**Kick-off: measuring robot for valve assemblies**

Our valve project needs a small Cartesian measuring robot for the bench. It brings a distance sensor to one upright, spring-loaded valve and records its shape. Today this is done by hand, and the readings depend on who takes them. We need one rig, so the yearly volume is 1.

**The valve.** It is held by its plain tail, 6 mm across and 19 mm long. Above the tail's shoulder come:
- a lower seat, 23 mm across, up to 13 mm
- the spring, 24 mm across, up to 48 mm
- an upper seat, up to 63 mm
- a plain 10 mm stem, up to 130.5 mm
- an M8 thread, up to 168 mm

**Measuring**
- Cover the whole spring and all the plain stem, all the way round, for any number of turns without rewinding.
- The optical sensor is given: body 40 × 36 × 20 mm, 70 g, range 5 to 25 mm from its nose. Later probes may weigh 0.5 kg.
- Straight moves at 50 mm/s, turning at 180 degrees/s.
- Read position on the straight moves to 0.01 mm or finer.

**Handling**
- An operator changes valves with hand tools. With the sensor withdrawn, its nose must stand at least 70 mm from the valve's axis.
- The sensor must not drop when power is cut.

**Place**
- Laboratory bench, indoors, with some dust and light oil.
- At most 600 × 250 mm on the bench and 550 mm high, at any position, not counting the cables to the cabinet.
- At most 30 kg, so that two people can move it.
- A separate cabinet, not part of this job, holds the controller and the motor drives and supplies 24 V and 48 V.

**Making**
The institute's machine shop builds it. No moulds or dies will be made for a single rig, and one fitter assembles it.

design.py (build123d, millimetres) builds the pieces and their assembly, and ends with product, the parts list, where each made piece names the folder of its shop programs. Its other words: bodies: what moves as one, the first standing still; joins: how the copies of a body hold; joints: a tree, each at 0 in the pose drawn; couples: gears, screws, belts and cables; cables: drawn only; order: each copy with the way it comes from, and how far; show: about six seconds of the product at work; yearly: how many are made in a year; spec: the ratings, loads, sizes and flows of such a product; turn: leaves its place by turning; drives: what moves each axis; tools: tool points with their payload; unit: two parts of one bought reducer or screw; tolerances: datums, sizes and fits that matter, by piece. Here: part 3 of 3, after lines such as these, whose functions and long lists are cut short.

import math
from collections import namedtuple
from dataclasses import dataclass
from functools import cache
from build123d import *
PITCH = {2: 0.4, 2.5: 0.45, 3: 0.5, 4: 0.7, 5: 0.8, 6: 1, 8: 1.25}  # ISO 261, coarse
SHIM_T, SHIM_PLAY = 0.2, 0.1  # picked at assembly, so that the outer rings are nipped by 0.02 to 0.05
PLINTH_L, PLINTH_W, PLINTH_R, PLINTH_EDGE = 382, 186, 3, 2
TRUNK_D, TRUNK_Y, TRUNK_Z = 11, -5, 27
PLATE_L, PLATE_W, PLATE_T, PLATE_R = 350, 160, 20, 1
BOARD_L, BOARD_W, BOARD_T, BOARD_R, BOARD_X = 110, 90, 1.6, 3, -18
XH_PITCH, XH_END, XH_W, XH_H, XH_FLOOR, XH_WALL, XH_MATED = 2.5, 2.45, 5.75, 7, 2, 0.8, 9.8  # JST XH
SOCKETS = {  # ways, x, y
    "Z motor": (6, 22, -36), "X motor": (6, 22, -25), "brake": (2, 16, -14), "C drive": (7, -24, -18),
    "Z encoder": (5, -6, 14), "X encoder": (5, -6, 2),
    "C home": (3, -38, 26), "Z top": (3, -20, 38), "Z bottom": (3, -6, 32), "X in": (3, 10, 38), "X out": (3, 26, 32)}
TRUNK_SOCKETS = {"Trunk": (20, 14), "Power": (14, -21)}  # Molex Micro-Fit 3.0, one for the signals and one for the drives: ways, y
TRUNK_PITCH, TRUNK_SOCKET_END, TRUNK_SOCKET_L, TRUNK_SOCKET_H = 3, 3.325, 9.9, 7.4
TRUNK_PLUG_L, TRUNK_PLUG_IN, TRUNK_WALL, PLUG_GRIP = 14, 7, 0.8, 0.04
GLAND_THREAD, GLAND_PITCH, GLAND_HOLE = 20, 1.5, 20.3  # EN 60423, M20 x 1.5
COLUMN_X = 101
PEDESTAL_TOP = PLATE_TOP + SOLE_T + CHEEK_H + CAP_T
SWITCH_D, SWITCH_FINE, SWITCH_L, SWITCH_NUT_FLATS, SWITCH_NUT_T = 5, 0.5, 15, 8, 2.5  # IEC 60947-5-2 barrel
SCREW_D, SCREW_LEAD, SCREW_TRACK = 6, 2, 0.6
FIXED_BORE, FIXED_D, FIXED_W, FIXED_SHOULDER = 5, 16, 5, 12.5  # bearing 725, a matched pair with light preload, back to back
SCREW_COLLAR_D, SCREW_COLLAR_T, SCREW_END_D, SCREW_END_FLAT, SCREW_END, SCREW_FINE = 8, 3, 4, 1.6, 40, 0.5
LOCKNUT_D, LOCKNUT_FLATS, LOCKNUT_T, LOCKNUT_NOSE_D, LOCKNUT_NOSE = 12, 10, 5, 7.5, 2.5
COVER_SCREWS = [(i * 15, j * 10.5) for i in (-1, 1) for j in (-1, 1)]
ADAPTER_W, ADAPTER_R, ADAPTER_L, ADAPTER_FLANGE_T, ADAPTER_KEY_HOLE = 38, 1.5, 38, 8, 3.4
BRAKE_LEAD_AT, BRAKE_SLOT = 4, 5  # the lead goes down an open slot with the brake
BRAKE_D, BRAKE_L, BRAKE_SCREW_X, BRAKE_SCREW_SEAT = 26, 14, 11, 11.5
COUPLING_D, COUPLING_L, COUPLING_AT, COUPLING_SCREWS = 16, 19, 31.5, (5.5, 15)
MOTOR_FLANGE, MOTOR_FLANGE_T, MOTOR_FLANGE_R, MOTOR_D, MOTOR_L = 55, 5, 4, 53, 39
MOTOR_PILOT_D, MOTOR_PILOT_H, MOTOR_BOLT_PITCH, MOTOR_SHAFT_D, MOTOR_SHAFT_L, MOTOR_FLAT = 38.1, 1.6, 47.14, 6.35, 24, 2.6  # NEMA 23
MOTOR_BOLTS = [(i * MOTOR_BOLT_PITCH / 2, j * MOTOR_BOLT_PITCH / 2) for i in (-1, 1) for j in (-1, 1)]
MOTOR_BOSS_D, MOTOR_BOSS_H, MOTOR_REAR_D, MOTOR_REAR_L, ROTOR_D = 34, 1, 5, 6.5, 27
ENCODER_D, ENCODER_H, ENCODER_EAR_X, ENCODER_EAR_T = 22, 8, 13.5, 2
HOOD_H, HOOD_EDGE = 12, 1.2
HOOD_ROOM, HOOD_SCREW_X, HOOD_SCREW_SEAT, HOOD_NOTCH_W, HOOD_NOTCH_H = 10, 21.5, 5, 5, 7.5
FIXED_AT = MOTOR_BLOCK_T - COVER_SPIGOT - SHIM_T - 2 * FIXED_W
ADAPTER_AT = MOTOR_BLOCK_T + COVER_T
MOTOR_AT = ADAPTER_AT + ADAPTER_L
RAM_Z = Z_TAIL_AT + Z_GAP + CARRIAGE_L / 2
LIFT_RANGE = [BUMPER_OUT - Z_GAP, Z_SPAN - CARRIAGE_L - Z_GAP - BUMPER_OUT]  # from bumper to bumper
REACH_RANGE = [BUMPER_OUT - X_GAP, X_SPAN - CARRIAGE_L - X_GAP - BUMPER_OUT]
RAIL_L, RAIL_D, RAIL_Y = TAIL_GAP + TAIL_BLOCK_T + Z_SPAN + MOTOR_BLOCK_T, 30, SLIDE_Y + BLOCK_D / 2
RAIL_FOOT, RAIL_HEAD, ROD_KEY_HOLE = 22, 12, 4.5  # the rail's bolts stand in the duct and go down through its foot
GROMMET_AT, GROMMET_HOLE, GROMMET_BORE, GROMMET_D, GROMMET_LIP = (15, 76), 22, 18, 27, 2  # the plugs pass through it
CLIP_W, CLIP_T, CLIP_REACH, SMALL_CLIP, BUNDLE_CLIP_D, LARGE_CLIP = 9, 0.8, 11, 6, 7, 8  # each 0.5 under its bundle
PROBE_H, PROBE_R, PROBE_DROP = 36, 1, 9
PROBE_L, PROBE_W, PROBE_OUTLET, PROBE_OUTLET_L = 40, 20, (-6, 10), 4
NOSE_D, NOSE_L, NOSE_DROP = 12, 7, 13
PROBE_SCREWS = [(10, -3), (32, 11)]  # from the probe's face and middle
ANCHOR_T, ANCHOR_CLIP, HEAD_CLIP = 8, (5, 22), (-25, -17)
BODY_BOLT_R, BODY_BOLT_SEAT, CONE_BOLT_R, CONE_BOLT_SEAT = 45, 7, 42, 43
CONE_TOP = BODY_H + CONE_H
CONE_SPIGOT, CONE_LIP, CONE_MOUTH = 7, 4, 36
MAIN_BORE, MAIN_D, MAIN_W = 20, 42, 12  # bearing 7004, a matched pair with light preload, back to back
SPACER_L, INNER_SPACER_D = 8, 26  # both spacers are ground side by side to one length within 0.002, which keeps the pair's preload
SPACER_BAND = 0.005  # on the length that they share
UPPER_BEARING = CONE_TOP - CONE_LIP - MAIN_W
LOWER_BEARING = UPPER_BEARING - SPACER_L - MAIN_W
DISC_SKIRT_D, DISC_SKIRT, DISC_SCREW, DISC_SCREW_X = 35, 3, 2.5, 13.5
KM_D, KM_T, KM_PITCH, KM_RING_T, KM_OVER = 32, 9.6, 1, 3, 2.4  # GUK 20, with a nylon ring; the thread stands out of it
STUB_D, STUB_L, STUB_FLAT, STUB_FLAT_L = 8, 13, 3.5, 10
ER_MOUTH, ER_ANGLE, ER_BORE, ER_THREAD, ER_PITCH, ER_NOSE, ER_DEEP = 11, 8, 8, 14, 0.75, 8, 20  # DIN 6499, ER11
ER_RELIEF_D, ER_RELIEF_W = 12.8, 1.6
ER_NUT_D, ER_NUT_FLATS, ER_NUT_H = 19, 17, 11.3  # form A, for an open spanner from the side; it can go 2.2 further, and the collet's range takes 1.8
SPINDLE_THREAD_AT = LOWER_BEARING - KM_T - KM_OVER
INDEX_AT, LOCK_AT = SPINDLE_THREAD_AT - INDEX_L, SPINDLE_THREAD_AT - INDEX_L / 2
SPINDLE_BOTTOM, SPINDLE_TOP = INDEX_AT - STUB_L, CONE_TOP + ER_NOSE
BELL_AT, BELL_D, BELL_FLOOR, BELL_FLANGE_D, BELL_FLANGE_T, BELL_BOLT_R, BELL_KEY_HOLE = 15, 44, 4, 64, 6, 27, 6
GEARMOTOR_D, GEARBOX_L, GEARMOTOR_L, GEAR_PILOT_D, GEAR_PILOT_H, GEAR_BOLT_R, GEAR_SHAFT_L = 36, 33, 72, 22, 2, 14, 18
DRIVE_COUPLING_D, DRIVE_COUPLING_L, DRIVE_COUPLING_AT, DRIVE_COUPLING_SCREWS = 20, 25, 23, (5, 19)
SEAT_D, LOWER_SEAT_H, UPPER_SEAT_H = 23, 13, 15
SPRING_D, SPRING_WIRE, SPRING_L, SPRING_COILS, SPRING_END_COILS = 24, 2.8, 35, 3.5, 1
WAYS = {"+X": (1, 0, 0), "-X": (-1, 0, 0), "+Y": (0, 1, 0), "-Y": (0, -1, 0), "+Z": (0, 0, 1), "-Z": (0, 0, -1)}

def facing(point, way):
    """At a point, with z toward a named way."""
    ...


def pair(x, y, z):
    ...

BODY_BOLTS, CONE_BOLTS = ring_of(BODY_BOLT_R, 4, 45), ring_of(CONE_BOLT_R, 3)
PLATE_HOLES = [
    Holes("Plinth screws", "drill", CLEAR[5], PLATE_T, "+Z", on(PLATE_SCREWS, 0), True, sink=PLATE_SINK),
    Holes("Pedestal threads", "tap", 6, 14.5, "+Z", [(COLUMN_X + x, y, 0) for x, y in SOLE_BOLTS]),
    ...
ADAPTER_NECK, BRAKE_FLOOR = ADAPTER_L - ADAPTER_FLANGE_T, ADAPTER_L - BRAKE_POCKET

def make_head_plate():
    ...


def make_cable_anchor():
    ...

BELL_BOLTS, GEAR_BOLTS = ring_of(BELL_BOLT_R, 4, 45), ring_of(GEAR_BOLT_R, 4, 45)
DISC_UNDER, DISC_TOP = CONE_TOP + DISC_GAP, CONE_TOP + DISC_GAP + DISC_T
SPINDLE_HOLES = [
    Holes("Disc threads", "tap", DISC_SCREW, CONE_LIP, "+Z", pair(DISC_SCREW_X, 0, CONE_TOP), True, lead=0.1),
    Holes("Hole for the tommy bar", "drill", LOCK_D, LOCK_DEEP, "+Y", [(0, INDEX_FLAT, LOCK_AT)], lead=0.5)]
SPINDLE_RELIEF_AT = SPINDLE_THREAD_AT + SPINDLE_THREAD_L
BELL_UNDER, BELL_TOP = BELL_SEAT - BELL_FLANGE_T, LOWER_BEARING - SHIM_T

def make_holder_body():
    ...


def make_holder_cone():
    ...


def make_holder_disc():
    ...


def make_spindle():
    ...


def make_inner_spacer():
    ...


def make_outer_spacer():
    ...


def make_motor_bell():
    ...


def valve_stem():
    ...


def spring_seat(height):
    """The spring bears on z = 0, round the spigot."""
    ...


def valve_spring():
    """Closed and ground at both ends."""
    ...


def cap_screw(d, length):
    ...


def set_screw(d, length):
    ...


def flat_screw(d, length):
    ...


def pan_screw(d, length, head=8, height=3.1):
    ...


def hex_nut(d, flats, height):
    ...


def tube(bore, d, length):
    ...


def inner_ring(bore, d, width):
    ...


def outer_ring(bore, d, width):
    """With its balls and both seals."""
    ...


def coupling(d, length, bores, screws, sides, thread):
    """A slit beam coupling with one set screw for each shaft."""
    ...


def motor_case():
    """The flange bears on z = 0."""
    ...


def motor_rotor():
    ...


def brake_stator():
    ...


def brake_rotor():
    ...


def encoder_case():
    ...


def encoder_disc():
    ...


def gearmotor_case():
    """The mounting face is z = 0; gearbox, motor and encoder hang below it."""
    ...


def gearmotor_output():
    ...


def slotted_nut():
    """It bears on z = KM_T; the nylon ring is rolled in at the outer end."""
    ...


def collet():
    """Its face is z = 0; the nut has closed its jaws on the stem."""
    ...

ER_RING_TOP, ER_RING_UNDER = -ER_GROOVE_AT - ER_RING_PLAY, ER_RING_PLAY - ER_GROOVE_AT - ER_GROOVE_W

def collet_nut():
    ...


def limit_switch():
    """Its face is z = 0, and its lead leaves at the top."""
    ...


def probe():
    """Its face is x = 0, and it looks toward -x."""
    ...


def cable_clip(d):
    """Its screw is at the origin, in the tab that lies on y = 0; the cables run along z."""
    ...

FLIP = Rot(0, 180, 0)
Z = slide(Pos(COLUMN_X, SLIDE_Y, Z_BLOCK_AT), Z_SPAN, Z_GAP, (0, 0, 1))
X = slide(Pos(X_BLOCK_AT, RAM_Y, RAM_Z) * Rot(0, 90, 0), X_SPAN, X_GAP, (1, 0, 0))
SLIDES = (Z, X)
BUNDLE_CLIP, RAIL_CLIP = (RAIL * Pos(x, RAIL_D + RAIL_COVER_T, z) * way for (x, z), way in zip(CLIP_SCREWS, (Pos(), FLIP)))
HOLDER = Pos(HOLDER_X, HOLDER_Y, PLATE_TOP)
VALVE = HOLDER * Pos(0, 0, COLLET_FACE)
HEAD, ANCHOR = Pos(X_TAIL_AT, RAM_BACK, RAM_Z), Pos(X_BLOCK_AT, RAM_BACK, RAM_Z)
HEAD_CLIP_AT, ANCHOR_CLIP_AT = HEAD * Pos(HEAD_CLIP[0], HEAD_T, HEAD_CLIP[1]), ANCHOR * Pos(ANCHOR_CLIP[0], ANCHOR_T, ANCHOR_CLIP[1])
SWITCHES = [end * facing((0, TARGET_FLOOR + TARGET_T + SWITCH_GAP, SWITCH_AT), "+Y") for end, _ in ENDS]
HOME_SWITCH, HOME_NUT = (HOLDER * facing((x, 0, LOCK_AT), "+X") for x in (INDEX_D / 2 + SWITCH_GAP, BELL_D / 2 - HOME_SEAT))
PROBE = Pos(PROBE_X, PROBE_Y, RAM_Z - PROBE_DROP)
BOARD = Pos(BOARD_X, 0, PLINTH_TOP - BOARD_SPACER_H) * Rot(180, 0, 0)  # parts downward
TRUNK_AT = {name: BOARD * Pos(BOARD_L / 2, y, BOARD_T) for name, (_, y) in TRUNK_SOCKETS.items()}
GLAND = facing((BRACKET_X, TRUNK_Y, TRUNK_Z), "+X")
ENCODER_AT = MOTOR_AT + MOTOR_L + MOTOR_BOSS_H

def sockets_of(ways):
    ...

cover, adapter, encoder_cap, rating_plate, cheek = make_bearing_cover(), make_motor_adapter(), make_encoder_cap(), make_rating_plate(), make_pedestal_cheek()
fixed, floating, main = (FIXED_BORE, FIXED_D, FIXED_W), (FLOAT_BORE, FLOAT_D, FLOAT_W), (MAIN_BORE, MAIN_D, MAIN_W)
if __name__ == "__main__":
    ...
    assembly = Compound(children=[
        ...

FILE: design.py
        *[s.at * Pos(0, 0, ADAPTER_AT) * adapter for s in SLIDES],  # Motor adapter
        *[s.at * Pos(x, y, ADAPTER_AT + ADAPTER_NECK) * cap_screw(3, 45) for s in SLIDES for x, y in COVER_SCREWS],  # Adapter screw
        Z.at * Pos(0, 0, ADAPTER_AT + BRAKE_FLOOR) * brake_stator(),  # Brake stator-1
        Z.at * Pos(0, 0, ADAPTER_AT + BRAKE_FLOOR) * brake_rotor(),  # Brake rotor-1
        *[Z.at * Pos(*p) * cap_screw(2, 16) for p in pair(BRAKE_SCREW_X, 0, ADAPTER_AT + BRAKE_FLOOR + BRAKE_SCREW_SEAT)],  # Brake screw
        *[s.at * Pos(0, 0, MOTOR_AT) * motor_case() for s in SLIDES],  # Motor stator
        *[s.at * Pos(0, 0, MOTOR_AT) * motor_rotor() for s in SLIDES],  # Motor rotor
        *[s.at * Pos(x, y, MOTOR_AT + MOTOR_FLANGE_T) * pan_screw(4, 22) for s in SLIDES for x, y in MOTOR_BOLTS],  # Motor screw
        *[s.at * Pos(x, y, MOTOR_AT - ADAPTER_FLANGE_T - 3.2) * hex_nut(4, 7, 3.2) for s in SLIDES for x, y in MOTOR_BOLTS],  # Motor nut
        *[s.at * Pos(0, 0, ENCODER_AT) * encoder_case() for s in SLIDES],  # Encoder case
        *[s.at * Pos(0, 0, ENCODER_AT) * encoder_disc() for s in SLIDES],  # Encoder disc
        *[s.at * Pos(*p) * cap_screw(2, 6) for s in SLIDES for p in pair(ENCODER_EAR_X, 0, ENCODER_AT + ENCODER_EAR_T)],  # Encoder screw
        *[s.at * Pos(0, 0, MOTOR_AT + MOTOR_L) * encoder_cap for s in SLIDES],  # Encoder cap
        *[s.at * Pos(*p) * cap_screw(3, 12) for s in SLIDES for p in pair(HOOD_SCREW_X, 0, MOTOR_AT + MOTOR_L + HOOD_H - HOOD_SCREW_SEAT)],  # Encoder cap screw

        HEAD * make_head_plate(),  # Head plate-1
        PROBE * probe(),  # Probe-1
        *[PROBE * facing((x, PROBE_W / 2, z), "+Y") * cap_screw(3, 25) for x, z in PROBE_SCREWS],  # Probe screw
        HEAD_CLIP_AT * cable_clip(SMALL_CLIP),  # Head clip-1
        HEAD_CLIP_AT * facing((0, 2 * CLIP_T, 0), "+Y") * cap_screw(3, 6),  # Head clip screw-1
        ANCHOR * make_cable_anchor(),  # Cable anchor-1
        ANCHOR_CLIP_AT * cable_clip(LARGE_CLIP),  # Anchor clip-1
        ANCHOR_CLIP_AT * facing((0, 2 * CLIP_T, 0), "+Y") * cap_screw(3, 8),  # Anchor clip screw-1

        HOLDER * make_holder_body(),  # Holder body-1
        *[HOLDER * facing((x, y, BODY_BOLT_SEAT - PLATE_T), "-Z") * cap_screw(6, 25) for x, y in BODY_BOLTS],  # Holder bolt
        HOLDER * make_holder_cone(),  # Holder cone-1
        *[HOLDER * facing((x, y, CONE_BOLT_SEAT), "-Z") * cap_screw(4, 40) for x, y in CONE_BOLTS],  # Cone bolt
        HOLDER * make_spindle(),  # Spindle-1
        HOLDER * make_holder_disc(),  # Holder disc-1
        *[HOLDER * Pos(*p) * flat_screw(DISC_SCREW, 8) for p in pair(DISC_SCREW_X, 0, DISC_TOP)],  # Disc screw
        *[HOLDER * Pos(0, 0, z) * inner_ring(*main) for z in (UPPER_BEARING, LOWER_BEARING)],  # Spindle inner ring
        *[HOLDER * Pos(0, 0, z) * outer_ring(*main) for z in (UPPER_BEARING, LOWER_BEARING)],  # Spindle outer ring
        HOLDER * Pos(0, 0, LOWER_BEARING + MAIN_W) * make_inner_spacer(),  # Inner spacer-1
        HOLDER * Pos(0, 0, LOWER_BEARING + MAIN_W) * make_outer_spacer(),  # Outer spacer-1
        HOLDER * Pos(0, 0, LOWER_BEARING - KM_T) * slotted_nut(),  # Spindle nut-1
        HOLDER * Pos(0, 0, BELL_TOP) * tube(CONE_MOUTH, MAIN_D - SHIM_PLAY, SHIM_T),  # Spindle shim-1
        HOLDER * make_motor_bell(),  # Motor bell-1
        *[HOLDER * facing((x, y, BELL_UNDER), "-Z") * cap_screw(4, 16) for x, y in BELL_BOLTS],  # Bell screw
        HOME_SWITCH * limit_switch(),  # Home switch-1
        HOLDER * Pos(0, 0, BELL_AT) * gearmotor_case(),  # Gearmotor case-1
        HOLDER * Pos(0, 0, BELL_AT) * gearmotor_output(),  # Gearmotor output-1
        *[HOLDER * Pos(x, y, BELL_AT + BELL_FLOOR) * cap_screw(3, 10) for x, y in GEAR_BOLTS],  # Gearmotor screw
        HOLDER * Pos(0, 0, DRIVE_COUPLING_AT) * coupling(DRIVE_COUPLING_D, DRIVE_COUPLING_L, (STUB_D, STUB_D), DRIVE_COUPLING_SCREWS, (-1, -1), 4),  # Spindle coupling-1
        *[HOLDER * facing((0, -STUB_FLAT - 6, DRIVE_COUPLING_AT + z), "-Y") * set_screw(4, 6) for z in DRIVE_COUPLING_SCREWS],  # Spindle set screw
        VALVE * collet(),  # Collet-1
        VALVE * collet_nut(),  # Collet nut-1

        VALVE * valve_stem(),  # Valve stem-1
        VALVE * Pos(0, 0, LOWER_SEAT_H) * spring_seat(LOWER_SEAT_H),  # Lower seat-1
        VALVE * Pos(0, 0, LOWER_SEAT_H) * valve_spring(),  # Valve spring-1
        VALVE * Pos(0, 0, LOWER_SEAT_H + SPRING_L) * FLIP * spring_seat(UPPER_SEAT_H),  # Upper seat-1
    ])


# ---------------------------------------------------------------- the product
def one(*pieces):
    return [f"{p}-1" for p in pieces]


def many(piece, count, batch=0):
    """The names of one batch of copies."""
    return [f"{piece}-{batch * count + k + 1}" for k in range(count)]


def spot(frame, x=0, y=0, z=0):
    return [round(v, 3) for v in (frame * Pos(x, y, z)).position]


def made(name, material, finish, **more):
    return {name: {"folder": name.lower().replace(" ", "_"), "material": material, "finish": finish, **more}}


def bought(name, what, **more):
    return {name: {"bought": what, **more}}


def thread(male, d, start, end, pitch=None):
    return {"male": male, "d": d, "pitch": pitch or PITCH[d], "from": list(start), "to": list(end)}


def tapped(*lists):
    """The threads among groups of holes."""
    return [thread(False, h.d, p, [a - b * h.depth for a, b in zip(p, WAYS[h.up])], h.pitch) for holes in lists for h in holes if h.kind == "tap" for p in h.at]


def radial_threads(d, outside, bores, heights, sides):
    return [thread(False, d, (0, side * outside / 2, z), (0, side * bore / 2, z)) for bore, z, side in zip(bores, heights, sides)]


ALUMINIUM, SHEET, STEEL, TEMPERED = "aluminium 6061-T6", "aluminium 5052-H32", "mild steel S235", "alloy steel 42CrMo4"
VARNISHED = "#b07840 plywood"
SATIN, BLUE, BLACK_SCREW = "#a3a39a anodised aluminium", "#2c4c6c paint", {"finish": "blackened steel"}
STEPPER = "size 23 round stepper motor 1.4 A 0.4 Nm, double shaft"
ENCODER, BRAKE = "optical kit encoder 500 lines 5 V 0.15 W", "spring-applied brake 24 V 7 W 0.06 Nm"
GEARMOTOR = "DC gear motor 36 mm 24 V 10 W 100:1 1 Nm with encoder"
SCREW_THREAD = [thread(True, FIXED_BORE, (0, 0, ADAPTER_AT + 1), (0, 0, FIXED_AT + 2 * FIXED_W - 1), SCREW_FINE)]
MOTOR_THREADS = [thread(False, d, p, (*p[:2], p[2] - depth)) for d, depth, points in (
    (3, 6.5, pair(HOOD_SCREW_X, 0, MOTOR_L)), (2, 5, pair(ENCODER_EAR_X, 0, MOTOR_L + MOTOR_BOSS_H))) for p in points]
VALVE_PARTS = {"Valve stem": "steel", "Lower seat": "steel", "Valve spring": "blackened steel", "Upper seat": "steel"}
SWITCH = "inductive proximity sensor M5 x 0.5 x 15, range 1.5, PNP normally closed, 24 V 0.25 W"
HEADERS = {"Brake": 2, "Switch": 3, "Encoder": 5, "Motor": 6, "Gearmotor": 7}
HEADER_COPIES = [(f"{name} socket-{k + 1}", f"{name} plug-{k + 1}") for name, ways in HEADERS.items() for k in range(len(sockets_of(ways)))]
TRUNK_COPIES = [(f"{name} socket-1", f"{name} plug-1") for name in TRUNK_SOCKETS]

PIECES = {
    **made("Plinth bottom", "plywood", VARNISHED), **made("Plinth top", "plywood", VARNISHED), **made("Plinth cover", SHEET, "aluminium"),
    **made("Base plate", STEEL, "blackened steel", threads=tapped(PLATE_HOLES)),
    **made("Short pin", TEMPERED, "blackened steel"), **made("Long pin", TEMPERED, "blackened steel"),
    **made("Junction board", "FR4", "green plastic"), **made("Gland bracket", SHEET, "aluminium"),
    **made("Pedestal foot", STEEL, BLUE), **made("Pedestal cheek", STEEL, BLUE), **made("Pedestal web", STEEL, BLUE), **made("Pedestal cap", STEEL, BLUE),
    **made("Back rail", ALUMINIUM, "#3a3426 anodised aluminium"), **made("Rail cover", SHEET, "#3a3426 anodised aluminium"),
    **made("Tail block", ALUMINIUM, SATIN), **made("Motor block", ALUMINIUM, SATIN), **made("Rating plate", SHEET, "aluminium"),
    **made("Z rod", "hardened shaft steel", "steel"), **made("X rod", "hardened shaft steel", "steel"),
    **made("Z carriage", ALUMINIUM, SATIN), **made("X carriage", ALUMINIUM, SATIN), **made("Bushing spacer", ALUMINIUM, "aluminium"),
    **made("Switch target", "steel DC01", "blackened steel"),
    **made("Bearing cover", ALUMINIUM, SATIN), **made("Motor adapter", ALUMINIUM, "#161414 anodised aluminium"), **made("Encoder cap", "acetal (POM)", "black plastic"),
    **made("Head plate", ALUMINIUM, "#8c9082 anodised aluminium"), **made("Cable anchor", ALUMINIUM, SATIN),
    **made("Holder body", "steel C45", "nickel"), **made("Holder cone", ALUMINIUM, "#2c5874 anodised aluminium"), **made("Holder disc", ALUMINIUM, "#2c5874 anodised aluminium"),
    **made("Spindle", TEMPERED, "steel", threads=tapped(SPINDLE_HOLES) + [
        thread(True, MAIN_BORE, (0, 0, SPINDLE_THREAD_AT), (0, 0, SPINDLE_RELIEF_AT), KM_PITCH), thread(True, ER_THREAD, (0, 0, SPINDLE_TOP), (0, 0, CONE_TOP + ER_RELIEF_W), ER_PITCH)]),
    **made("Inner spacer", "steel C45", "steel"), **made("Outer spacer", "steel C45", "steel"), **made("Motor bell", ALUMINIUM, "aluminium"),
    **{name: {"bought": "spring-loaded valve, the workpiece", "material": "steel", "finish": finish} for name, finish in VALVE_PARTS.items()},

    **bought("Plinth dowel", "beech dowel 8 x 30", material="beech", finish="beech"), **bought("Foot", "FOOT 20x3"),
    **bought("Plinth cover screw", "WOOD 3x12"), **bought("Plate screw", "WOOD 5x60", **BLACK_SCREW),
    **bought("Board spacer", "spacer 3.2 x 6 x 6", material="PA6", finish="white plastic"), **bought("Board screw", "ISO4762 M3x16"),
    **{f"{name} socket": {"bought": f"JST XH header, {ways} ways, 3 A", "material": "PA6", "finish": "white plastic", "grams": 0.5} for name, ways in HEADERS.items()},
    **{f"{name} plug": {"bought": f"JST XH plug, {ways} ways, 3 A", "material": "PA6", "finish": "white plastic", "grams": 0.5} for name, ways in HEADERS.items()},
    **{f"{name} socket": {"bought": f"Micro-Fit 3.0 header, {ways} ways, 5 A", "material": "PA6", "finish": "black plastic", "grams": 4} for name, (ways, _) in TRUNK_SOCKETS.items()},
    **{f"{name} plug": {"bought": f"Micro-Fit 3.0 plug, {ways} ways, 5 A", "material": "PA6", "finish": "black plastic", "grams": 4} for name, (ways, _) in TRUNK_SOCKETS.items()},
    **bought("Bracket screw", "ISO4762 M4x10"),
    **bought("Gland", "EMC cable gland M20 x 1.5", material="brass", finish="nickel", grams=35, threads=[thread(True, GLAND_THREAD, (0, 0, 0), (0, 0, -7), GLAND_PITCH)]),
    **bought("Gland nut", "gland locknut M20 x 1.5", material="brass", finish="nickel", grams=4, threads=[thread(False, GLAND_THREAD, (0, 0, 0), (0, 0, 3), GLAND_PITCH)]),
    **bought("Pedestal bolt", "ISO4762 M6x16", **BLACK_SCREW), **bought("Pedestal dowel", "ISO2338 5x20"),
    **bought("Rail bolt", "ISO4762 M8x30", **BLACK_SCREW), **bought("Rail dowel", "ISO2338 4x10"), **bought("Rail cover screw", "ISO4762 M3x8", **BLACK_SCREW),
    **bought("Grommet", "grommet 18 x 22 x 1.5", material="rubber", finish="black rubber"),
    **{name: {"bought": f"P-clip {d}", "material": "PA6", "finish": "black plastic"} for name, d in (("Head clip", SMALL_CLIP), ("Rail clip", SMALL_CLIP), ("Bundle clip", BUNDLE_CLIP_D), ("Anchor clip", LARGE_CLIP))},
    **bought("Anchor clip screw", "ISO4762 M3x8", **BLACK_SCREW), **bought("Head clip screw", "ISO4762 M3x6", **BLACK_SCREW),
    **bought("Z block bolt", "ISO4762 M5x35", **BLACK_SCREW), **bought("X block bolt", "ISO4762 M5x30", **BLACK_SCREW), **bought("Block dowel", "ISO2338 3x8"),
    **bought("Rod screw", "ISO10642 M4x12", finish="zinc steel"), **bought("Rod set screw", "ISO4026 M4x10", **BLACK_SCREW),
    **bought("Bumper", "polyurethane bumper 6 x 4.5", material="rubber", finish="black rubber"),
    **{name: {"bought": SWITCH, "material": "stainless steel 303", "finish": "steel", "grams": 3, "threads": [thread(True, SWITCH_D, (0, 0, SWITCH_L), (0, 0, 0), SWITCH_FINE)]}
       for name in ("Limit switch", "Home switch")},
    **bought("Switch nut", "ISO4035 M5x0.5"), **bought("Target screw", "ISO10642 M2x6", **BLACK_SCREW), **bought("Cross bolt", "ISO4762 M5x35", **BLACK_SCREW), **bought("Cross dowel", "ISO2338 4x10"),
    **bought("Ball bushing", "linear ball bushing LM10UU", material="steel", finish="steel", grams=30),
    **bought("Circlip", "circlip DIN 472 19 x 1", material="spring steel", finish="blackened steel", flexible=True),
    **bought("Z ball screw", "ball screw 6 x 2, 265 long, machined ends", material="steel", finish="dark steel", grams=48, threads=SCREW_THREAD),
    **bought("Z ball nut", "ball screw 6 x 2, 265 long, machined ends", material="steel", finish="steel", grams=16),
    **bought("X ball screw", "ball screw 6 x 2, 202 long, machined ends", material="steel", finish="dark steel", grams=36, threads=SCREW_THREAD),
    **bought("X ball nut", "ball screw 6 x 2, 202 long, machined ends", material="steel", finish="steel", grams=16),
    **bought("Ball nut screw", "ISO4762 M3x10"),
    **bought("Floating inner ring", "BEARING 624"), **bought("Floating outer ring", "BEARING 624"),
    **bought("Fixed inner ring", "angular contact ball bearing 725, 5 x 16 x 5", material="steel", finish="steel", grams=1.5),
    **bought("Fixed outer ring", "angular contact ball bearing 725, 5 x 16 x 5", material="steel", finish="steel", grams=3.5),
    **bought("Locknut", "bearing locknut M5 x 0.5", material="steel", finish="blackened steel", threads=[
        thread(False, FIXED_BORE, (0, 0, 0), (0, 0, LOCKNUT_NOSE + LOCKNUT_T), SCREW_FINE), *radial_threads(2.5, LOCKNUT_D, [FIXED_BORE] * 2, [LOCKNUT_NOSE + LOCKNUT_T / 2] * 2, (-1, 1))]),
    **bought("Screw shim", "bearing shim 13 x 15.9 x 0.2", material="steel", finish="steel"), **bought("Spindle shim", "bearing shim 36 x 41.9 x 0.2", material="steel", finish="steel"),
    **bought("Locknut set screw", "ISO4026 M2.5x3", **BLACK_SCREW),
    **bought("Coupling", "beam coupling 16 x 19, bores 4 and 6.35, 0.5 Nm", material="aluminium", finish="aluminium", grams=8,
             threads=radial_threads(3, COUPLING_D, (SCREW_END_D, MOTOR_SHAFT_D), COUPLING_SCREWS, (-1, 1))),

    **bought("Coupling set screw", "ISO4026 M3x5"), **bought("Adapter screw", "ISO4762 M3x45", **BLACK_SCREW),
    **bought("Brake stator", BRAKE, material="steel", finish="zinc steel", grams=27), **bought("Brake rotor", BRAKE, material="steel", finish="steel", grams=5),
    **bought("Brake screw", "ISO4762 M2x16"),
    **bought("Motor stator", STEPPER, material="steel", finish="black paint", grams=300, threads=MOTOR_THREADS), **bought("Motor rotor", STEPPER, material="steel", finish="steel", grams=100),
    **bought("Motor screw", "ISO7045 M4x22", finish="zinc steel"), **bought("Motor nut", "ISO4032 M4", finish="zinc steel"),
    **bought("Encoder case", ENCODER, material="PC", finish="black plastic", grams=4), **bought("Encoder disc", ENCODER, material="aluminium", finish="aluminium", grams=1),
    **bought("Encoder screw", "ISO4762 M2x6"), **bought("Encoder cap screw", "ISO4762 M3x12", **BLACK_SCREW),
    **bought("Probe", "optical distance sensor, 5 to 25 mm, 24 V 1 W", material="aluminium", finish="black paint", grams=70), **bought("Probe screw", "ISO4762 M3x25", **BLACK_SCREW),
    **bought("Holder bolt", "ISO4762 M6x25"), **bought("Cone bolt", "ISO4762 M4x40"), **bought("Bell screw", "ISO4762 M4x16"), **bought("Disc screw", "ISO10642 M2.5x8", **BLACK_SCREW),
    **bought("Spindle inner ring", "angular contact ball bearing 7004, 20 x 42 x 12, sealed", material="steel", finish="steel", grams=24),
    **bought("Spindle outer ring", "angular contact ball bearing 7004, 20 x 42 x 12, sealed", material="steel", finish="steel", grams=44),
    **bought("Spindle nut", "self-locking slotted nut GUK 20, M20 x 1, with nylon ring", material="steel", finish="steel", threads=[thread(False, MAIN_BORE, (0, 0, 0), (0, 0, KM_T), KM_PITCH)]),
    **bought("Gearmotor case", GEARMOTOR, material="steel", finish="zinc steel", grams=290, threads=[thread(False, 3, (x, y, 0), (x, y, -7)) for x, y in GEAR_BOLTS]),
    **bought("Gearmotor output", GEARMOTOR, material="steel", finish="steel", grams=25), **bought("Gearmotor screw", "ISO4762 M3x10"),
    **bought("Spindle coupling", "beam coupling 20 x 25, bores 8 and 8, 2 Nm", material="aluminium", finish="aluminium", grams=16,
             threads=radial_threads(4, DRIVE_COUPLING_D, (STUB_D, STUB_D), DRIVE_COUPLING_SCREWS, (-1, -1))),
    **bought("Spindle set screw", "ISO4026 M4x6"),
    **bought("Collet", "spring collet ER11, 6 mm", material="spring steel", finish="steel"),
    **bought("Collet nut", "hexagon collet nut ER11 A, M14 x 0.75, 17 across flats", material="steel", finish="steel",
             threads=[thread(False, ER_THREAD, (0, 0, -ER_NUT_H), (0, 0, ER_RING_UNDER), ER_PITCH)]),
}


def of(k, *pieces):
    """The copies on slide k (0: Z, 1: X) of pieces, each a name or (name, count on one slide)."""
    return [copy for p in pieces for copy in many(*((p, 1) if isinstance(p, str) else p), k)]


def carriage_copies(k):
    return one("ZX"[k] + " carriage", "ZX"[k] + " ball nut") + of(k, ("Bushing spacer", 2), ("Ball bushing", 4), ("Circlip", 4), ("Ball nut screw", 2), "Switch target", ("Target screw", 2))


def screw_copies(k):
    return one("ZX"[k] + " ball screw") + of(
        k, "Floating inner ring", ("Fixed inner ring", 2), "Locknut", ("Locknut set screw", 2), "Coupling", ("Coupling set screw", 2), "Motor rotor", "Encoder disc")


BODIES = {
    "frame": one("Base plate"),
    "carriages": carriage_copies(0) + carriage_copies(1) + many("Cross bolt", 4) + many("Cross dowel", 2),
    "ram": of(1, "Tail block", "Motor block", "Rating plate", ("Block dowel", 4), ("Rod screw", 2), ("Rod set screw", 2), ("Bumper", 4), ("Limit switch", 2), ("Switch nut", 2),
              "Floating outer ring", ("Fixed outer ring", 2), "Screw shim", "Bearing cover", "Motor adapter", ("Adapter screw", 4), "Motor stator", ("Motor screw", 4), ("Motor nut", 4),
              "Encoder case", ("Encoder screw", 2), "Encoder cap", ("Encoder cap screw", 2))
    + many("X rod", 2) + many("X block bolt", 4) + many("Probe screw", 2) + one("Head plate", "Probe", "Head clip", "Head clip screw", "Cable anchor", "Anchor clip", "Anchor clip screw"),
    "z screw": screw_copies(0) + one("Brake rotor"),
    "x screw": screw_copies(1),
    "spindle": many("Spindle inner ring", 2) + many("Spindle set screw", 2) + many("Disc screw", 2) + one(
        "Spindle", "Holder disc", "Inner spacer", "Spindle nut", "Gearmotor output", "Spindle coupling", "Collet", "Collet nut", *VALVE_PARTS),
}
CHEEKS = many("Pedestal cheek", 2)
BLOCKS = ["Tail block-1", "Motor block-1", "Tail block-2", "Motor block-2"]
JOINS = [
    ["Plinth top-1", "Plinth bottom-1", "glue"],
    *[[d, layer, "glue"] for d in many("Plinth dowel", 2) for layer in one("Plinth top", "Plinth bottom")],
    *[[foot, "Plinth bottom-1", "glue"] for foot in many("Foot", 4)],
    *[[pin, "Base plate-1", "glue"] for pin in one("Short pin", "Long pin")],  # retaining compound
    *[[d, "Base plate-1", "press"] for d in many("Pedestal dowel", 2)],
    # MIG fillet welds, whose beads aren't drawn
    *[[cheek_copy, plate, "weld"] for cheek_copy in CHEEKS for plate in one("Pedestal foot", "Pedestal web", "Pedestal cap")],
    ["Pedestal web-1", "Pedestal foot-1", "weld"], ["Pedestal web-1", "Pedestal cap-1", "weld"],
    *[[d, "Pedestal cap-1", "press"] for d in many("Rail dowel", 2)],
    *[[d, "Z carriage-1", "press"] for d in many("Cross dowel", 2)],
    *[[copy, block, "press"] for k, block in enumerate(BLOCKS) for copy in many("Block dowel", 2, k) + many("Bumper", 2, k)],
    *[[clip, "ZX"[k] + " carriage-1", "snap"] for k in (0, 1) for clip in many("Circlip", 4, k)],
    *[[f"{a}-{k}", f"{b}-{k}", how] for k in (1, 2) for a, b, how in (
        ("Rating plate", "Motor block", "glue"), ("Encoder disc", "Motor rotor", "glue"))],
    ["Floating inner ring-1", "Z ball screw-1", "press"], ["Floating inner ring-2", "X ball screw-1", "press"],
    ["Grommet-1", "Rail cover-1", "snap"], ["Collet-1", "Collet nut-1", "snap"],
    ["Collet-1", "Valve stem-1", "clamp"],  # the collet nut is drawn tight, and has no joint of its own
    *[[s, "Junction board-1", "solder"] for s, _ in HEADER_COPIES + TRUNK_COPIES],
    *[[p, s, "press"] for s, p in HEADER_COPIES + TRUNK_COPIES],  # the plugs hold by their friction locks and latches
]

UP, DOWN, FORE, AFT, LEFT, RIGHT = (WAYS[w] for w in ("+Z", "-Z", "-Y", "+Y", "-X", "+X"))


def put(copies, way=None, travel=0):
    copies = [copies] if isinstance(copies, str) else copies
    return {"put": copies, "from": list(way), "travel": travel} if way else {"put": copies}


def group(name, *steps):
    return {"group": name, "steps": list(steps)}


def block_steps(k, inward):
    """Fits out end block k."""
    return [put(BLOCKS[k]), put(many("Block dowel", 2, k), AFT, 15), put(many("Bumper", 2, k), inward, 10)]


def switch_steps(switch, nut, way):
    """The nut is run on over the switch's face, so that the lead keeps its plug."""
    return [group(f"{switch} with its nut", put(switch), put(f"Switch nut-{nut}", [-v for v in way], 18)), put(f"@{switch} with its nut", way, 35)]


def limit_steps(*numbers):
    return [step for n in numbers for step in switch_steps(f"Limit switch-{n}", n, AFT)]


def slide_steps(k):
    s, axis, n = SLIDES[k], "ZX"[k], k + 1
    out, home = s.way, [-v for v in s.way]
    dowels = [put(many("Cross dowel", 2), FORE, 15)] if s is Z else []  # pressed into the bare carriage
    set_screws = [] if s is Z else [put(of(k, ("Rod set screw", 2)), AFT, 15)]  # those of Z wait until the rail has spaced the blocks
    brake = [put(one("Brake stator", "Brake rotor"), out, 25), put(many("Brake screw", 2), out, 30)] if s is Z else []
    return [
        group(f"{axis} tail block", *block_steps(2 * k, out)),
        group(f"{axis} motor block", *block_steps(2 * k + 1, home), put(of(k, "Rating plate"), FORE, 10)),
        group(f"{axis} motor", put(of(k, "Motor stator", "Motor rotor")), put(of(k, "Encoder case", "Encoder disc"), out, 15), put(of(k, ("Encoder screw", 2)), out, 15),
              put(of(k, "Encoder cap"), out, 20), put(of(k, ("Encoder cap screw", 2)), out, 20)),
        group(f"{axis} slide",
              put(f"{axis} carriage-1"), *dowels, put(of(k, ("Bushing spacer", 2)), out, 55),
              put(many("Ball bushing", 2, 2 * k), home, 40), put(many("Ball bushing", 2, 2 * k + 1), out, 40),
              put(many("Circlip", 2, 2 * k), home, 10), put(many("Circlip", 2, 2 * k + 1), out, 10),
              put(one(f"{axis} ball screw", f"{axis} ball nut"), out, 110), put(of(k, ("Ball nut screw", 2)), out, 20),
              put(f"Switch target-{n}", AFT, 10), put(of(k, ("Target screw", 2)), AFT, 15), put(many(f"{axis} rod", 2), out, 115),
              put(of(k, "Floating inner ring", "Floating outer ring"), home, 10), put(f"@{axis} tail block", home, 20), put(of(k, ("Rod screw", 2)), home, 20),
              put(f"@{axis} motor block", out, 50), *set_screws,
              *[put([f"Fixed inner ring-{2 * k + j}", f"Fixed outer ring-{2 * k + j}"], out, 35) for j in (1, 2)],
              put(f"Screw shim-{n}", out, 25), put(f"Locknut-{n}", out, 25), put(f"Locknut set screw-{2 * k + 1}", FORE, 15), put(f"Locknut set screw-{2 * k + 2}", AFT, 15),
              put(f"Bearing cover-{n}", out, 25), put(f"Coupling-{n}", out, 15), put(f"Coupling set screw-{2 * k + 1}", FORE, 15),
              put(f"Motor adapter-{n}", out, 30), put(of(k, ("Adapter screw", 4)), out, 60), *brake,
              put(f"@{axis} motor", out, 35), put(of(k, ("Motor screw", 4)), out, 30), put(of(k, ("Motor nut", 4)), home, 12), put(f"Coupling set screw-{2 * k + 2}", AFT, 20))]


# Set screws, motor nuts and all screws on the carriages, the ram and the spindle go in with medium thread locker
# Each lead goes in and comes out with its plug on: duct, grommet, pedestal and plate are wide enough
ORDER = [
    group("column", put("Pedestal foot-1"), put("Pedestal web-1", UP, 15), put(CHEEKS, UP, 80), put("Pedestal cap-1", UP, 15),
          put(many("Rail dowel", 2), UP, 15), put("Back rail-1", UP, 15), {"put": many("Rail bolt", 2), "path": [[0, 0, 35], [0, 25, 0]]}),
    *slide_steps(0), *slide_steps(1),
    group("head", put("Head plate-1"), put("Probe-1", AFT, 15), put(many("Probe screw", 2), AFT, 30)),
    group("spindle drive", put(one("Gearmotor case", "Gearmotor output")), put("Motor bell-1", UP, 25), put(many("Gearmotor screw", 4), UP, 70),
          put("Spindle coupling-1", UP, 55), put("Spindle set screw-1", FORE, 25)),
    group("holder", put("Holder cone-1"), put(one("Spindle inner ring", "Spindle outer ring"), DOWN, 40), put(one("Inner spacer", "Outer spacer"), DOWN, 30),
          put(["Spindle inner ring-2", "Spindle outer ring-2"], DOWN, 20), put("Spindle-1", UP, 80), put("Holder disc-1", UP, 15), put(many("Disc screw", 2), UP, 15),
          put("Spindle nut-1", DOWN, 45), put("Spindle shim-1", DOWN, 45), put("@spindle drive", DOWN, 45), put(many("Bell screw", 4), DOWN, 25), put("Spindle set screw-2", FORE, 25),
          *switch_steps("Home switch-1", 5, RIGHT), put("Holder body-1", DOWN, 145), put(many("Cone bolt", 3), DOWN, 90)),
    group("board", put("Junction board-1"), put([s for s, _ in HEADER_COPIES + TRUNK_COPIES], DOWN, 15)),
    group("plinth", put("Plinth top-1"), put(many("Plinth dowel", 2), DOWN, 20), put("Plinth bottom-1", DOWN, 25), put(many("Foot", 4), DOWN, 10)),
    group("trunk", put("Gland bracket-1"), put("Gland-1", RIGHT, 15), put("Gland nut-1", LEFT, 6)),
    group("collet", put("Collet nut-1"), put("Collet-1", DOWN, 20), put(one(*VALVE_PARTS), UP, 30)),  # the collet is clicked into its nut first
    put("Base plate-1"), put(one("Short pin", "Long pin") + many("Pedestal dowel", 2), UP, 20),
    put("@holder", UP, 70), put(many("Holder bolt", 4), DOWN, 35),
    put("@column", UP, 20), put(many("Pedestal bolt", 4), UP, 25),
    put("@Z slide", FORE, 30), put(many("Z block bolt", 4), FORE, 45), put(many("Rod set screw", 2), AFT, 45), *limit_steps(1, 2),
    put("@X slide", FORE, 30), put(many("Cross bolt", 4), FORE, 45),
    put(["@head"], AFT, 15), put("Cable anchor-1", AFT, 15), put(many("X block bolt", 4), FORE, 40), *limit_steps(3, 4),
    put(one("Head clip", "Anchor clip"), AFT, 15), put(one("Head clip screw", "Anchor clip screw"), AFT, 15),
    put(many("Board spacer", 4), DOWN, 15), put("@board", DOWN, 15), put(many("Board screw", 4), DOWN, 25),
    put("@plinth", DOWN, 50), put(many("Plate screw", 4), UP, 70),
    put("@trunk", DOWN, 50), put(many("Bracket screw", 2), DOWN, 50),
    put([p for _, p in HEADER_COPIES], DOWN, 15), put([p for _, p in TRUNK_COPIES], RIGHT, 15),
    put("Plinth cover-1", DOWN, 15), put(many("Plinth cover screw", 6), DOWN, 20),
    put("Rail cover-1", AFT, 15), put("Grommet-1", AFT, 15), put(one("Rail clip", "Bundle clip"), AFT, 15), put(many("Rail cover screw", 6), AFT, 15),
    put("@collet", UP, 30),  # the nut is tightened last, with the valve seated on it
]

# Electrics. The cabinet (supplies, three drives, controller, stop relay) is left out. The grey trunk is a hybrid cable that parts behind its gland:
#   twelve cores of 0.25 mm2 under a screen of their own go to the power plug, ten twisted pairs of 0.14 mm2 under another to the trunk plug.
# Rails: 48 V from the two closed-loop stepper drives. 24 V, 0.75 A peak, from the DC drive. 24 V from the stop relay for the brake, with its own 0.5 A fuse and return.
#   24 V from the control supply, fused at 0.5 A, for five switches and the converter. 5 V, 0.4 A, from that converter for three encoders and two line drivers.
# Z and X motors: stepper drives 1 and 2, by the screened 4.5 mm cables. The drives limit the phase current to 0.18 A (100 N), allow 0.3 A (200 N) for 50 ms
#   to start and stop, and trip on a following error of 0.2 mm.
# Their encoders: by the 3 mm cables to the board, which filters A and B and sends them on to the drives as RS-422 pairs.
# Gearmotor with encoder: DC drive 3, by the 3.5 mm cable, whose motor pair is screened; A and B go on as RS-422 pairs too.
#   The drive limits the current to 0.42 A (1 Nm), allows 0.75 A (2 Nm) for 0.5 s, and trips on a following error of 2 degrees, as when the tommy bar is left in.
# Z brake: the stop relay's 24 V output, by a 2.5 mm lead; it closes when the power is off.
# Four normally closed limit switches: the limit inputs of drives 1 and 2, by 2.5 mm leads. The spindle's home switch: the home input of drive 3, likewise.
# Probe: its own amplifier in the cabinet, by the 4 mm cable that hangs from the ram.
# The stop button, on the cabinet, cuts all three drives and drops the brake. The gland bonds the base plate to the trunk's outer screen and earth.
POWER_D, SIGNAL_D, LEAD_D, DRIVE_D, PROBE_CABLE_D, TAIL_D, BEND = 4.5, 3, 2.5, 3.5, 4, 5, 3.2
LANES = {  # place in the duct's throat from the middle of the rail's face, and height in the well
    "Z motor": (-6, 26.5, 14), "Z encoder": (0, 27.5, 10), "brake": (-6.5, 21.5, 20), "Z top": (-6.5, 17, 20), "Z bottom": (0, 22.6, 18),
    "X motor": (6, 16, 13), "X encoder": (6, 21, 16), "X in": (6, 24.5, 10), "X out": (6, 27.8, 8)}
IN_GROMMET = {"X motor": (-4, -3), "X encoder": (-1, 2), "X in": (5.5, 0), "X out": (2, 5)}
IN_CLIP = {"X motor": (1.3, 1.4), "X encoder": (1.9, -1.9), "probe": (-1.5, -1.6), "X out": (-2.1, 1.9)}
IN_BUNDLE_CLIP = {"X motor": (1, 1), "X encoder": (0, -2.2), "X out": (-2.3, 0.8)}
IN_SMALL_CLIP = {"probe": (-1.15, 0), "X in": (1.9, 0)}


def point(body, at, way):
    return [body, [round(v, 2) for v in at], [round(v, 3) for v in Vector(way).normalized()]]


def laid(body, d, *corners):
    """Straight runs from corner to corner, with bends of BEND diameters' radius."""
    c = [Vector(p) for p in corners]
    out = [point(body, c[0], c[1] - c[0])]
    for before, corner, after in zip(c, c[1:], c[2:]):
        a, b = (corner - before).normalized(), (after - corner).normalized()
        if (reach := BEND * d * math.tan(math.radians(a.get_angle(b)) / 2)) > 0.5:
            out += [point(body, corner - a * reach, a), point(body, corner + b * reach, b)]
    return out + [point(body, c[-1], c[-1] - c[-2])]


def lane(name, z):
    return (COLUMN_X + LANES[name][0], RAIL_Y + LANES[name][1], z)


def plug_end(name):
    return spot(BOARD, *SOCKETS[name][1:], BOARD_T + XH_MATED)


def to_board(name):
    """From the duct down through the pedestal and along the well to its plug."""
    (x, y, z), level = plug_end(name), LANES[name][2]
    low = lane(name, level)
    return [low, (COLUMN_X - 28, low[1], level), (x + 26, y, level), (x, y, level), (x, y, z)]


def from_grommet(name, d):
    x, z = COLUMN_X + GROMMET_AT[0] + IN_GROMMET[name][0], PEDESTAL_TOP + GROMMET_AT[1] + IN_GROMMET[name][1]
    y = min(lane(name, 0)[1], RAIL_Y + RAIL_D - GROMMET_LIP - BEND * d + 2)
    return laid("frame", d, (x, RAIL_Y + RAIL_D + 5, z), (x, y, z), (x, y, z - 4.4 * d), lane(name, PEDESTAL_TOP + RAIL_FOOT + 14), *to_board(name))


def through_clip(clip, size, offset, way):
    """Both ends of a clip on the rail's cover."""
    x, y, z = spot(clip, CLIP_REACH, size / 2 + CLIP_T)
    return [point("frame", (x + offset[0], y + offset[1], z + k * way[2] * CLIP_W / 2), way) for k in (-1, 1)]


def in_clip(name, z):
    x, y, _ = spot(ANCHOR_CLIP_AT, CLIP_REACH, LARGE_CLIP / 2 + CLIP_T)
    return (x + IN_CLIP[name][0], y + IN_CLIP[name][1], RAM_Z + ANCHOR_CLIP[1] + z)


def in_head_clip(name, z):
    x, y, middle = spot(HEAD_CLIP_AT, CLIP_REACH, SMALL_CLIP / 2 + CLIP_T)
    return (x + IN_SMALL_CLIP[name][0], y + IN_SMALL_CLIP[name][1], middle + z)


def arch(name):
    """The free loop from the ram to the back of the column, through its clip and on to the grommet."""
    dx, dy = IN_CLIP[name]
    return [point("ram", (216 + dx, 4 + dy, 263 + dy / 2), (-0.5, 0.8, 0.6)), point("frame", (143 + dx, 92 + dx, 294 + dy), (-1, 0.25, -0.15)),
            point("frame", (90 - dx, 72 + dx, 287 + dy), (-0.5, -0.9, -0.25)), *through_clip(BUNDLE_CLIP, BUNDLE_CLIP_D, IN_BUNDLE_CLIP[name], DOWN),
            point("frame", (97 + IN_GROMMET[name][0], 61 + dy, 224 + IN_GROMMET[name][1]), (1, 0.1, -0.2))]


def x_lead(name, d, start, y, rise):
    """From the X motor, behind the adapter, up through the anchor's clip."""
    (x0, _, z0), (x1, y1, _) = start, in_clip(name, 0)
    return laid("ram", d, start, (x0, y, z0), (x0 - 30, y, z0 + rise), (x1 + 22, y1, z0 + rise), (x1, y1, z0 + rise), in_clip(name, CLIP_W / 2))


def cable(d, *runs, finish="black rubber"):
    return {"d": d, "finish": finish, "through": [p for run in runs for p in run]}


def behind(at, y):
    return (at[0], y, at[2])


RAIL_TOP = PEDESTAL_TOP + RAIL_L
MOTOR_OUTLET, ENCODER_OUTLET = (0, MOTOR_D / 2, MOTOR_AT + MOTOR_L - 10), (0, ENCODER_D / 2, ENCODER_AT + 3)
Z_MOTOR_OUT, Z_ENCODER_OUT, BRAKE_OUT = spot(Z.at, *MOTOR_OUTLET), spot(Z.at, *ENCODER_OUTLET), spot(Z.at, 0, BRAKE_D / 2, ADAPTER_AT + BRAKE_FLOOR + BRAKE_LEAD_AT)
Z_BOTTOM_OUT, Z_TOP_OUT, X_IN_OUT, X_OUT_OUT, HOME_OUT = (spot(at, z=SWITCH_L) for at in (*SWITCHES, HOME_SWITCH))
C_OUT, C_PLUG, HOME_PLUG = spot(HOLDER, GEARMOTOR_D / 2 - 3, 0, BELL_AT - GEARMOTOR_L + 4), plug_end("C drive"), plug_end("C home")
PROBE_OUT = spot(PROBE, PROBE_L + PROBE_OUTLET_L, *PROBE_OUTLET)
TRUNK_END = spot(GLAND, z=-7)


def u_turn(start, clip, rise, y):
    """From a switch on the ram to the back, round, and through its clip."""
    return laid("ram", LEAD_D, start, behind(start, y), (clip[0], y, start[2] + rise), (*clip[:2], start[2] + rise), clip)


def head_loop(name, dx):
    """The free loop from the head's clip round the back of the column to the rail's clip."""
    return [point("ram", (41 + dx, 6, 175 + dx), (0.3, 1, 0)), point("ram", (48, 32, 176 + dx), (0.3, 1, -0.3)),
            point("frame", (68, 56 + dx, 153 + dx), (1, 0.3, -0.6)), point("frame", (125, 56 + dx, 147 - dx), (1, 0, 0.15)),
            point("frame", (153 + dx, 48 + dx, 190), (0, -0.1, 1)), *through_clip(RAIL_CLIP, SMALL_CLIP, IN_SMALL_CLIP[name], UP)]


def trunk_tail(name, dy):
    plug_back = spot(TRUNK_AT[name], TRUNK_PLUG_L - TRUNK_PLUG_IN, 0, TRUNK_SOCKET_H / 2)
    return [point("frame", plug_back, RIGHT), point("frame", (TRUNK_END[0], TRUNK_Y + dy, TRUNK_Z), RIGHT)]


CABLES = [
    cable(POWER_D, laid("frame", POWER_D, Z_MOTOR_OUT, behind(Z_MOTOR_OUT, 31.5), (COLUMN_X, 31.5, RAIL_TOP + 40), lane("Z motor", RAIL_TOP + 8), *to_board("Z motor"))),
    cable(SIGNAL_D, laid("frame", SIGNAL_D, Z_ENCODER_OUT, behind(Z_ENCODER_OUT, 37), (COLUMN_X, 37, RAIL_TOP + 30), lane("Z encoder", RAIL_TOP + 6), *to_board("Z encoder"))),
    cable(LEAD_D, laid("frame", LEAD_D, BRAKE_OUT, behind(BRAKE_OUT, 22), (COLUMN_X, 22, RAIL_TOP + 18), lane("brake", RAIL_TOP + 2), *to_board("brake"))),
    cable(LEAD_D, laid("frame", LEAD_D, Z_TOP_OUT, lane("Z bottom", Z_TOP_OUT[2]), lane("Z bottom", RAIL_TOP - 35), lane("Z top", RAIL_TOP - 65), *to_board("Z top"))),
    cable(LEAD_D, laid("frame", LEAD_D, Z_BOTTOM_OUT, lane("Z bottom", Z_BOTTOM_OUT[2]), *to_board("Z bottom"))),
    cable(POWER_D, x_lead("X motor", POWER_D, spot(X.at, *MOTOR_OUTLET), 2, 0), arch("X motor"), from_grommet("X motor", POWER_D)),
    cable(SIGNAL_D, x_lead("X encoder", SIGNAL_D, spot(X.at, *ENCODER_OUTLET), 6, 5), arch("X encoder"), from_grommet("X encoder", SIGNAL_D)),
    cable(LEAD_D, u_turn(X_OUT_OUT, in_clip("X out", CLIP_W / 2), -14, 6), arch("X out"), from_grommet("X out", LEAD_D)),
    cable(LEAD_D, u_turn(X_IN_OUT, in_head_clip("X in", -CLIP_W / 2), 15, 4), head_loop("X in", 3.5),
          [point("frame", (126, 52, 272), (-0.1, 1, 0)), point("frame", (123, 62, 240), (-0.1, 0, -1))], from_grommet("X in", LEAD_D)),
    cable(PROBE_CABLE_D, laid("ram", PROBE_CABLE_D, PROBE_OUT, (*in_head_clip("probe", 0)[:2], PROBE_OUT[2]), in_head_clip("probe", -CLIP_W / 2)), head_loop("probe", 0),
          [point("frame", (112, 58, 286), (-0.2, 1, 0.3)), point("frame", (140, 84, 293), (1, -0.2, 0.15)), point("ram", (211, 2, 263), (0.5, -0.8, -0.6)), point("ram", in_clip("probe", CLIP_W / 2), DOWN), point("ram", in_clip("probe", -CLIP_W / 2), DOWN),
           point("ram", (238, 2, 208), (0.75, 0.1, -0.65)), point("ram", (253, 4, 182), (0.3, 0.15, -1)), point("frame", (291, 110, 62), (0.25, 0.8, -0.6)),
           point("frame", (308, 155, 36), (0.3, 0.8, -0.45)), point("frame", (324, 233, PROBE_CABLE_D / 2), (0.15, 1, -0.1))]),
    cable(DRIVE_D, laid("frame", DRIVE_D, C_OUT, (C_OUT[0] + 12, *C_OUT[1:]), (C_PLUG[0] - 18, C_PLUG[1], C_OUT[2]), (*C_PLUG[:2], C_OUT[2]), C_PLUG)),
    cable(LEAD_D, laid("frame", LEAD_D, HOME_OUT, *[spot(HOLDER, r, 0, z) for r, z in ((33, LOCK_AT), (33, 21), (21.5, 9.5), (21.5, -47))], (*HOME_PLUG[:2], 19), HOME_PLUG)),
    cable(TAIL_D, trunk_tail("Trunk", -2.6), finish="#9aa2a4 plastic"), cable(TAIL_D, trunk_tail("Power", 2.6), finish="#9aa2a4 plastic"),
    cable(TRUNK_D, [point("frame", TRUNK_END, RIGHT), point("frame", (PLINTH_L / 2 - 6, TRUNK_Y, TRUNK_Z), RIGHT),
                    point("frame", (228, 16, 21), (0.7, 0.7, -0.12)), point("frame", (266, 85, 20), (0.45, 1, 0.05)), point("frame", (289, 160, 24), (0.2, 1, 0)),
                    point("frame", (301, 230, TRUNK_D / 2), (0.15, 1, -0.4))], finish="#9aa2a4 plastic"),
]

product = {
    "name": "Measuring rig for valve assemblies",
    "yearly": 1,  # a one-off from an institute's workshop
    "pieces": PIECES,
    "bodies": BODIES,
    "joins": JOINS,
    "joints": [
        {"name": "lift", "type": "slide", "on": "frame", "moves": "carriages", "at": spot(Z.carriage), "axis": [0, 0, 1], "range": LIFT_RANGE},
        {"name": "reach", "type": "slide", "on": "carriages", "moves": "ram", "at": spot(X.carriage), "axis": [-1, 0, 0], "range": REACH_RANGE},
        {"name": "turn", "type": "hinge", "on": "frame", "moves": "spindle", "at": spot(HOLDER, z=UPPER_BEARING), "axis": [0, 0, 1]},
        {"name": "z screw", "type": "hinge", "on": "frame", "moves": "z screw", "at": spot(Z.at, z=FIXED_AT + FIXED_W), "axis": [0, 0, 1]},
        {"name": "x screw", "type": "hinge", "on": "ram", "moves": "x screw", "at": spot(X.at, z=FIXED_AT + FIXED_W), "axis": [1, 0, 0]}],
    "couples": [
        {"follows": "z screw", "drive": "lift", "ratio": -360 / SCREW_LEAD, "between": one("Z ball screw", "Z ball nut"), "unit": True},
        {"follows": "x screw", "drive": "reach", "ratio": -360 / SCREW_LEAD, "between": one("X ball screw", "X ball nut"), "unit": True}],
    "drives": [  # a stepper gives 810 N an ampere through its screw, less 40 N of friction, within its drive's limits; the brake holds 190 N, against 28 N of weight and payload
        {"joint": "lift", "by": of(0, "Motor stator", "Motor rotor"), "rated": 100, "peak": 200, "speed": 50, "brake": True},
        {"joint": "reach", "by": of(1, "Motor stator", "Motor rotor"), "rated": 100, "peak": 200, "speed": 50},
        {"joint": "turn", "by": one("Gearmotor case", "Gearmotor output"), "rated": 1, "peak": 2, "speed": 180}],
    "tools": [{"on": "Head plate-1", "at": spot(PROBE, -NOSE_L, 0, PROBE_DROP - NOSE_DROP), "payload_kg": 0.5}],  # the heaviest probe that the head may carry
    "tolerances": {name: {"datums": [[r, 0, 0]], "features": [{"at": [r, 0, SPACER_L], "place": SPACER_BAND, "ra": 0.4}]}
                   for name, r in (("Inner spacer", (MAIN_BORE + INNER_SPACER_D) / 4), ("Outer spacer", (CONE_MOUTH + MAIN_D) / 4))},
    "cables": CABLES,
    "order": ORDER,
    "show": [
        {"move": {"reach": 60}, "seconds": 1.3},
        {"move": {"lift": 32, "turn": 270}, "seconds": 1.6, "steady": True},
        {"move": {"lift": 120, "turn": 360}, "seconds": 1.8},
        {"move": {"reach": 0, "lift": 0}, "seconds": 2.4}],
    "spec": {"grams": 24000, "volts": 24},
}
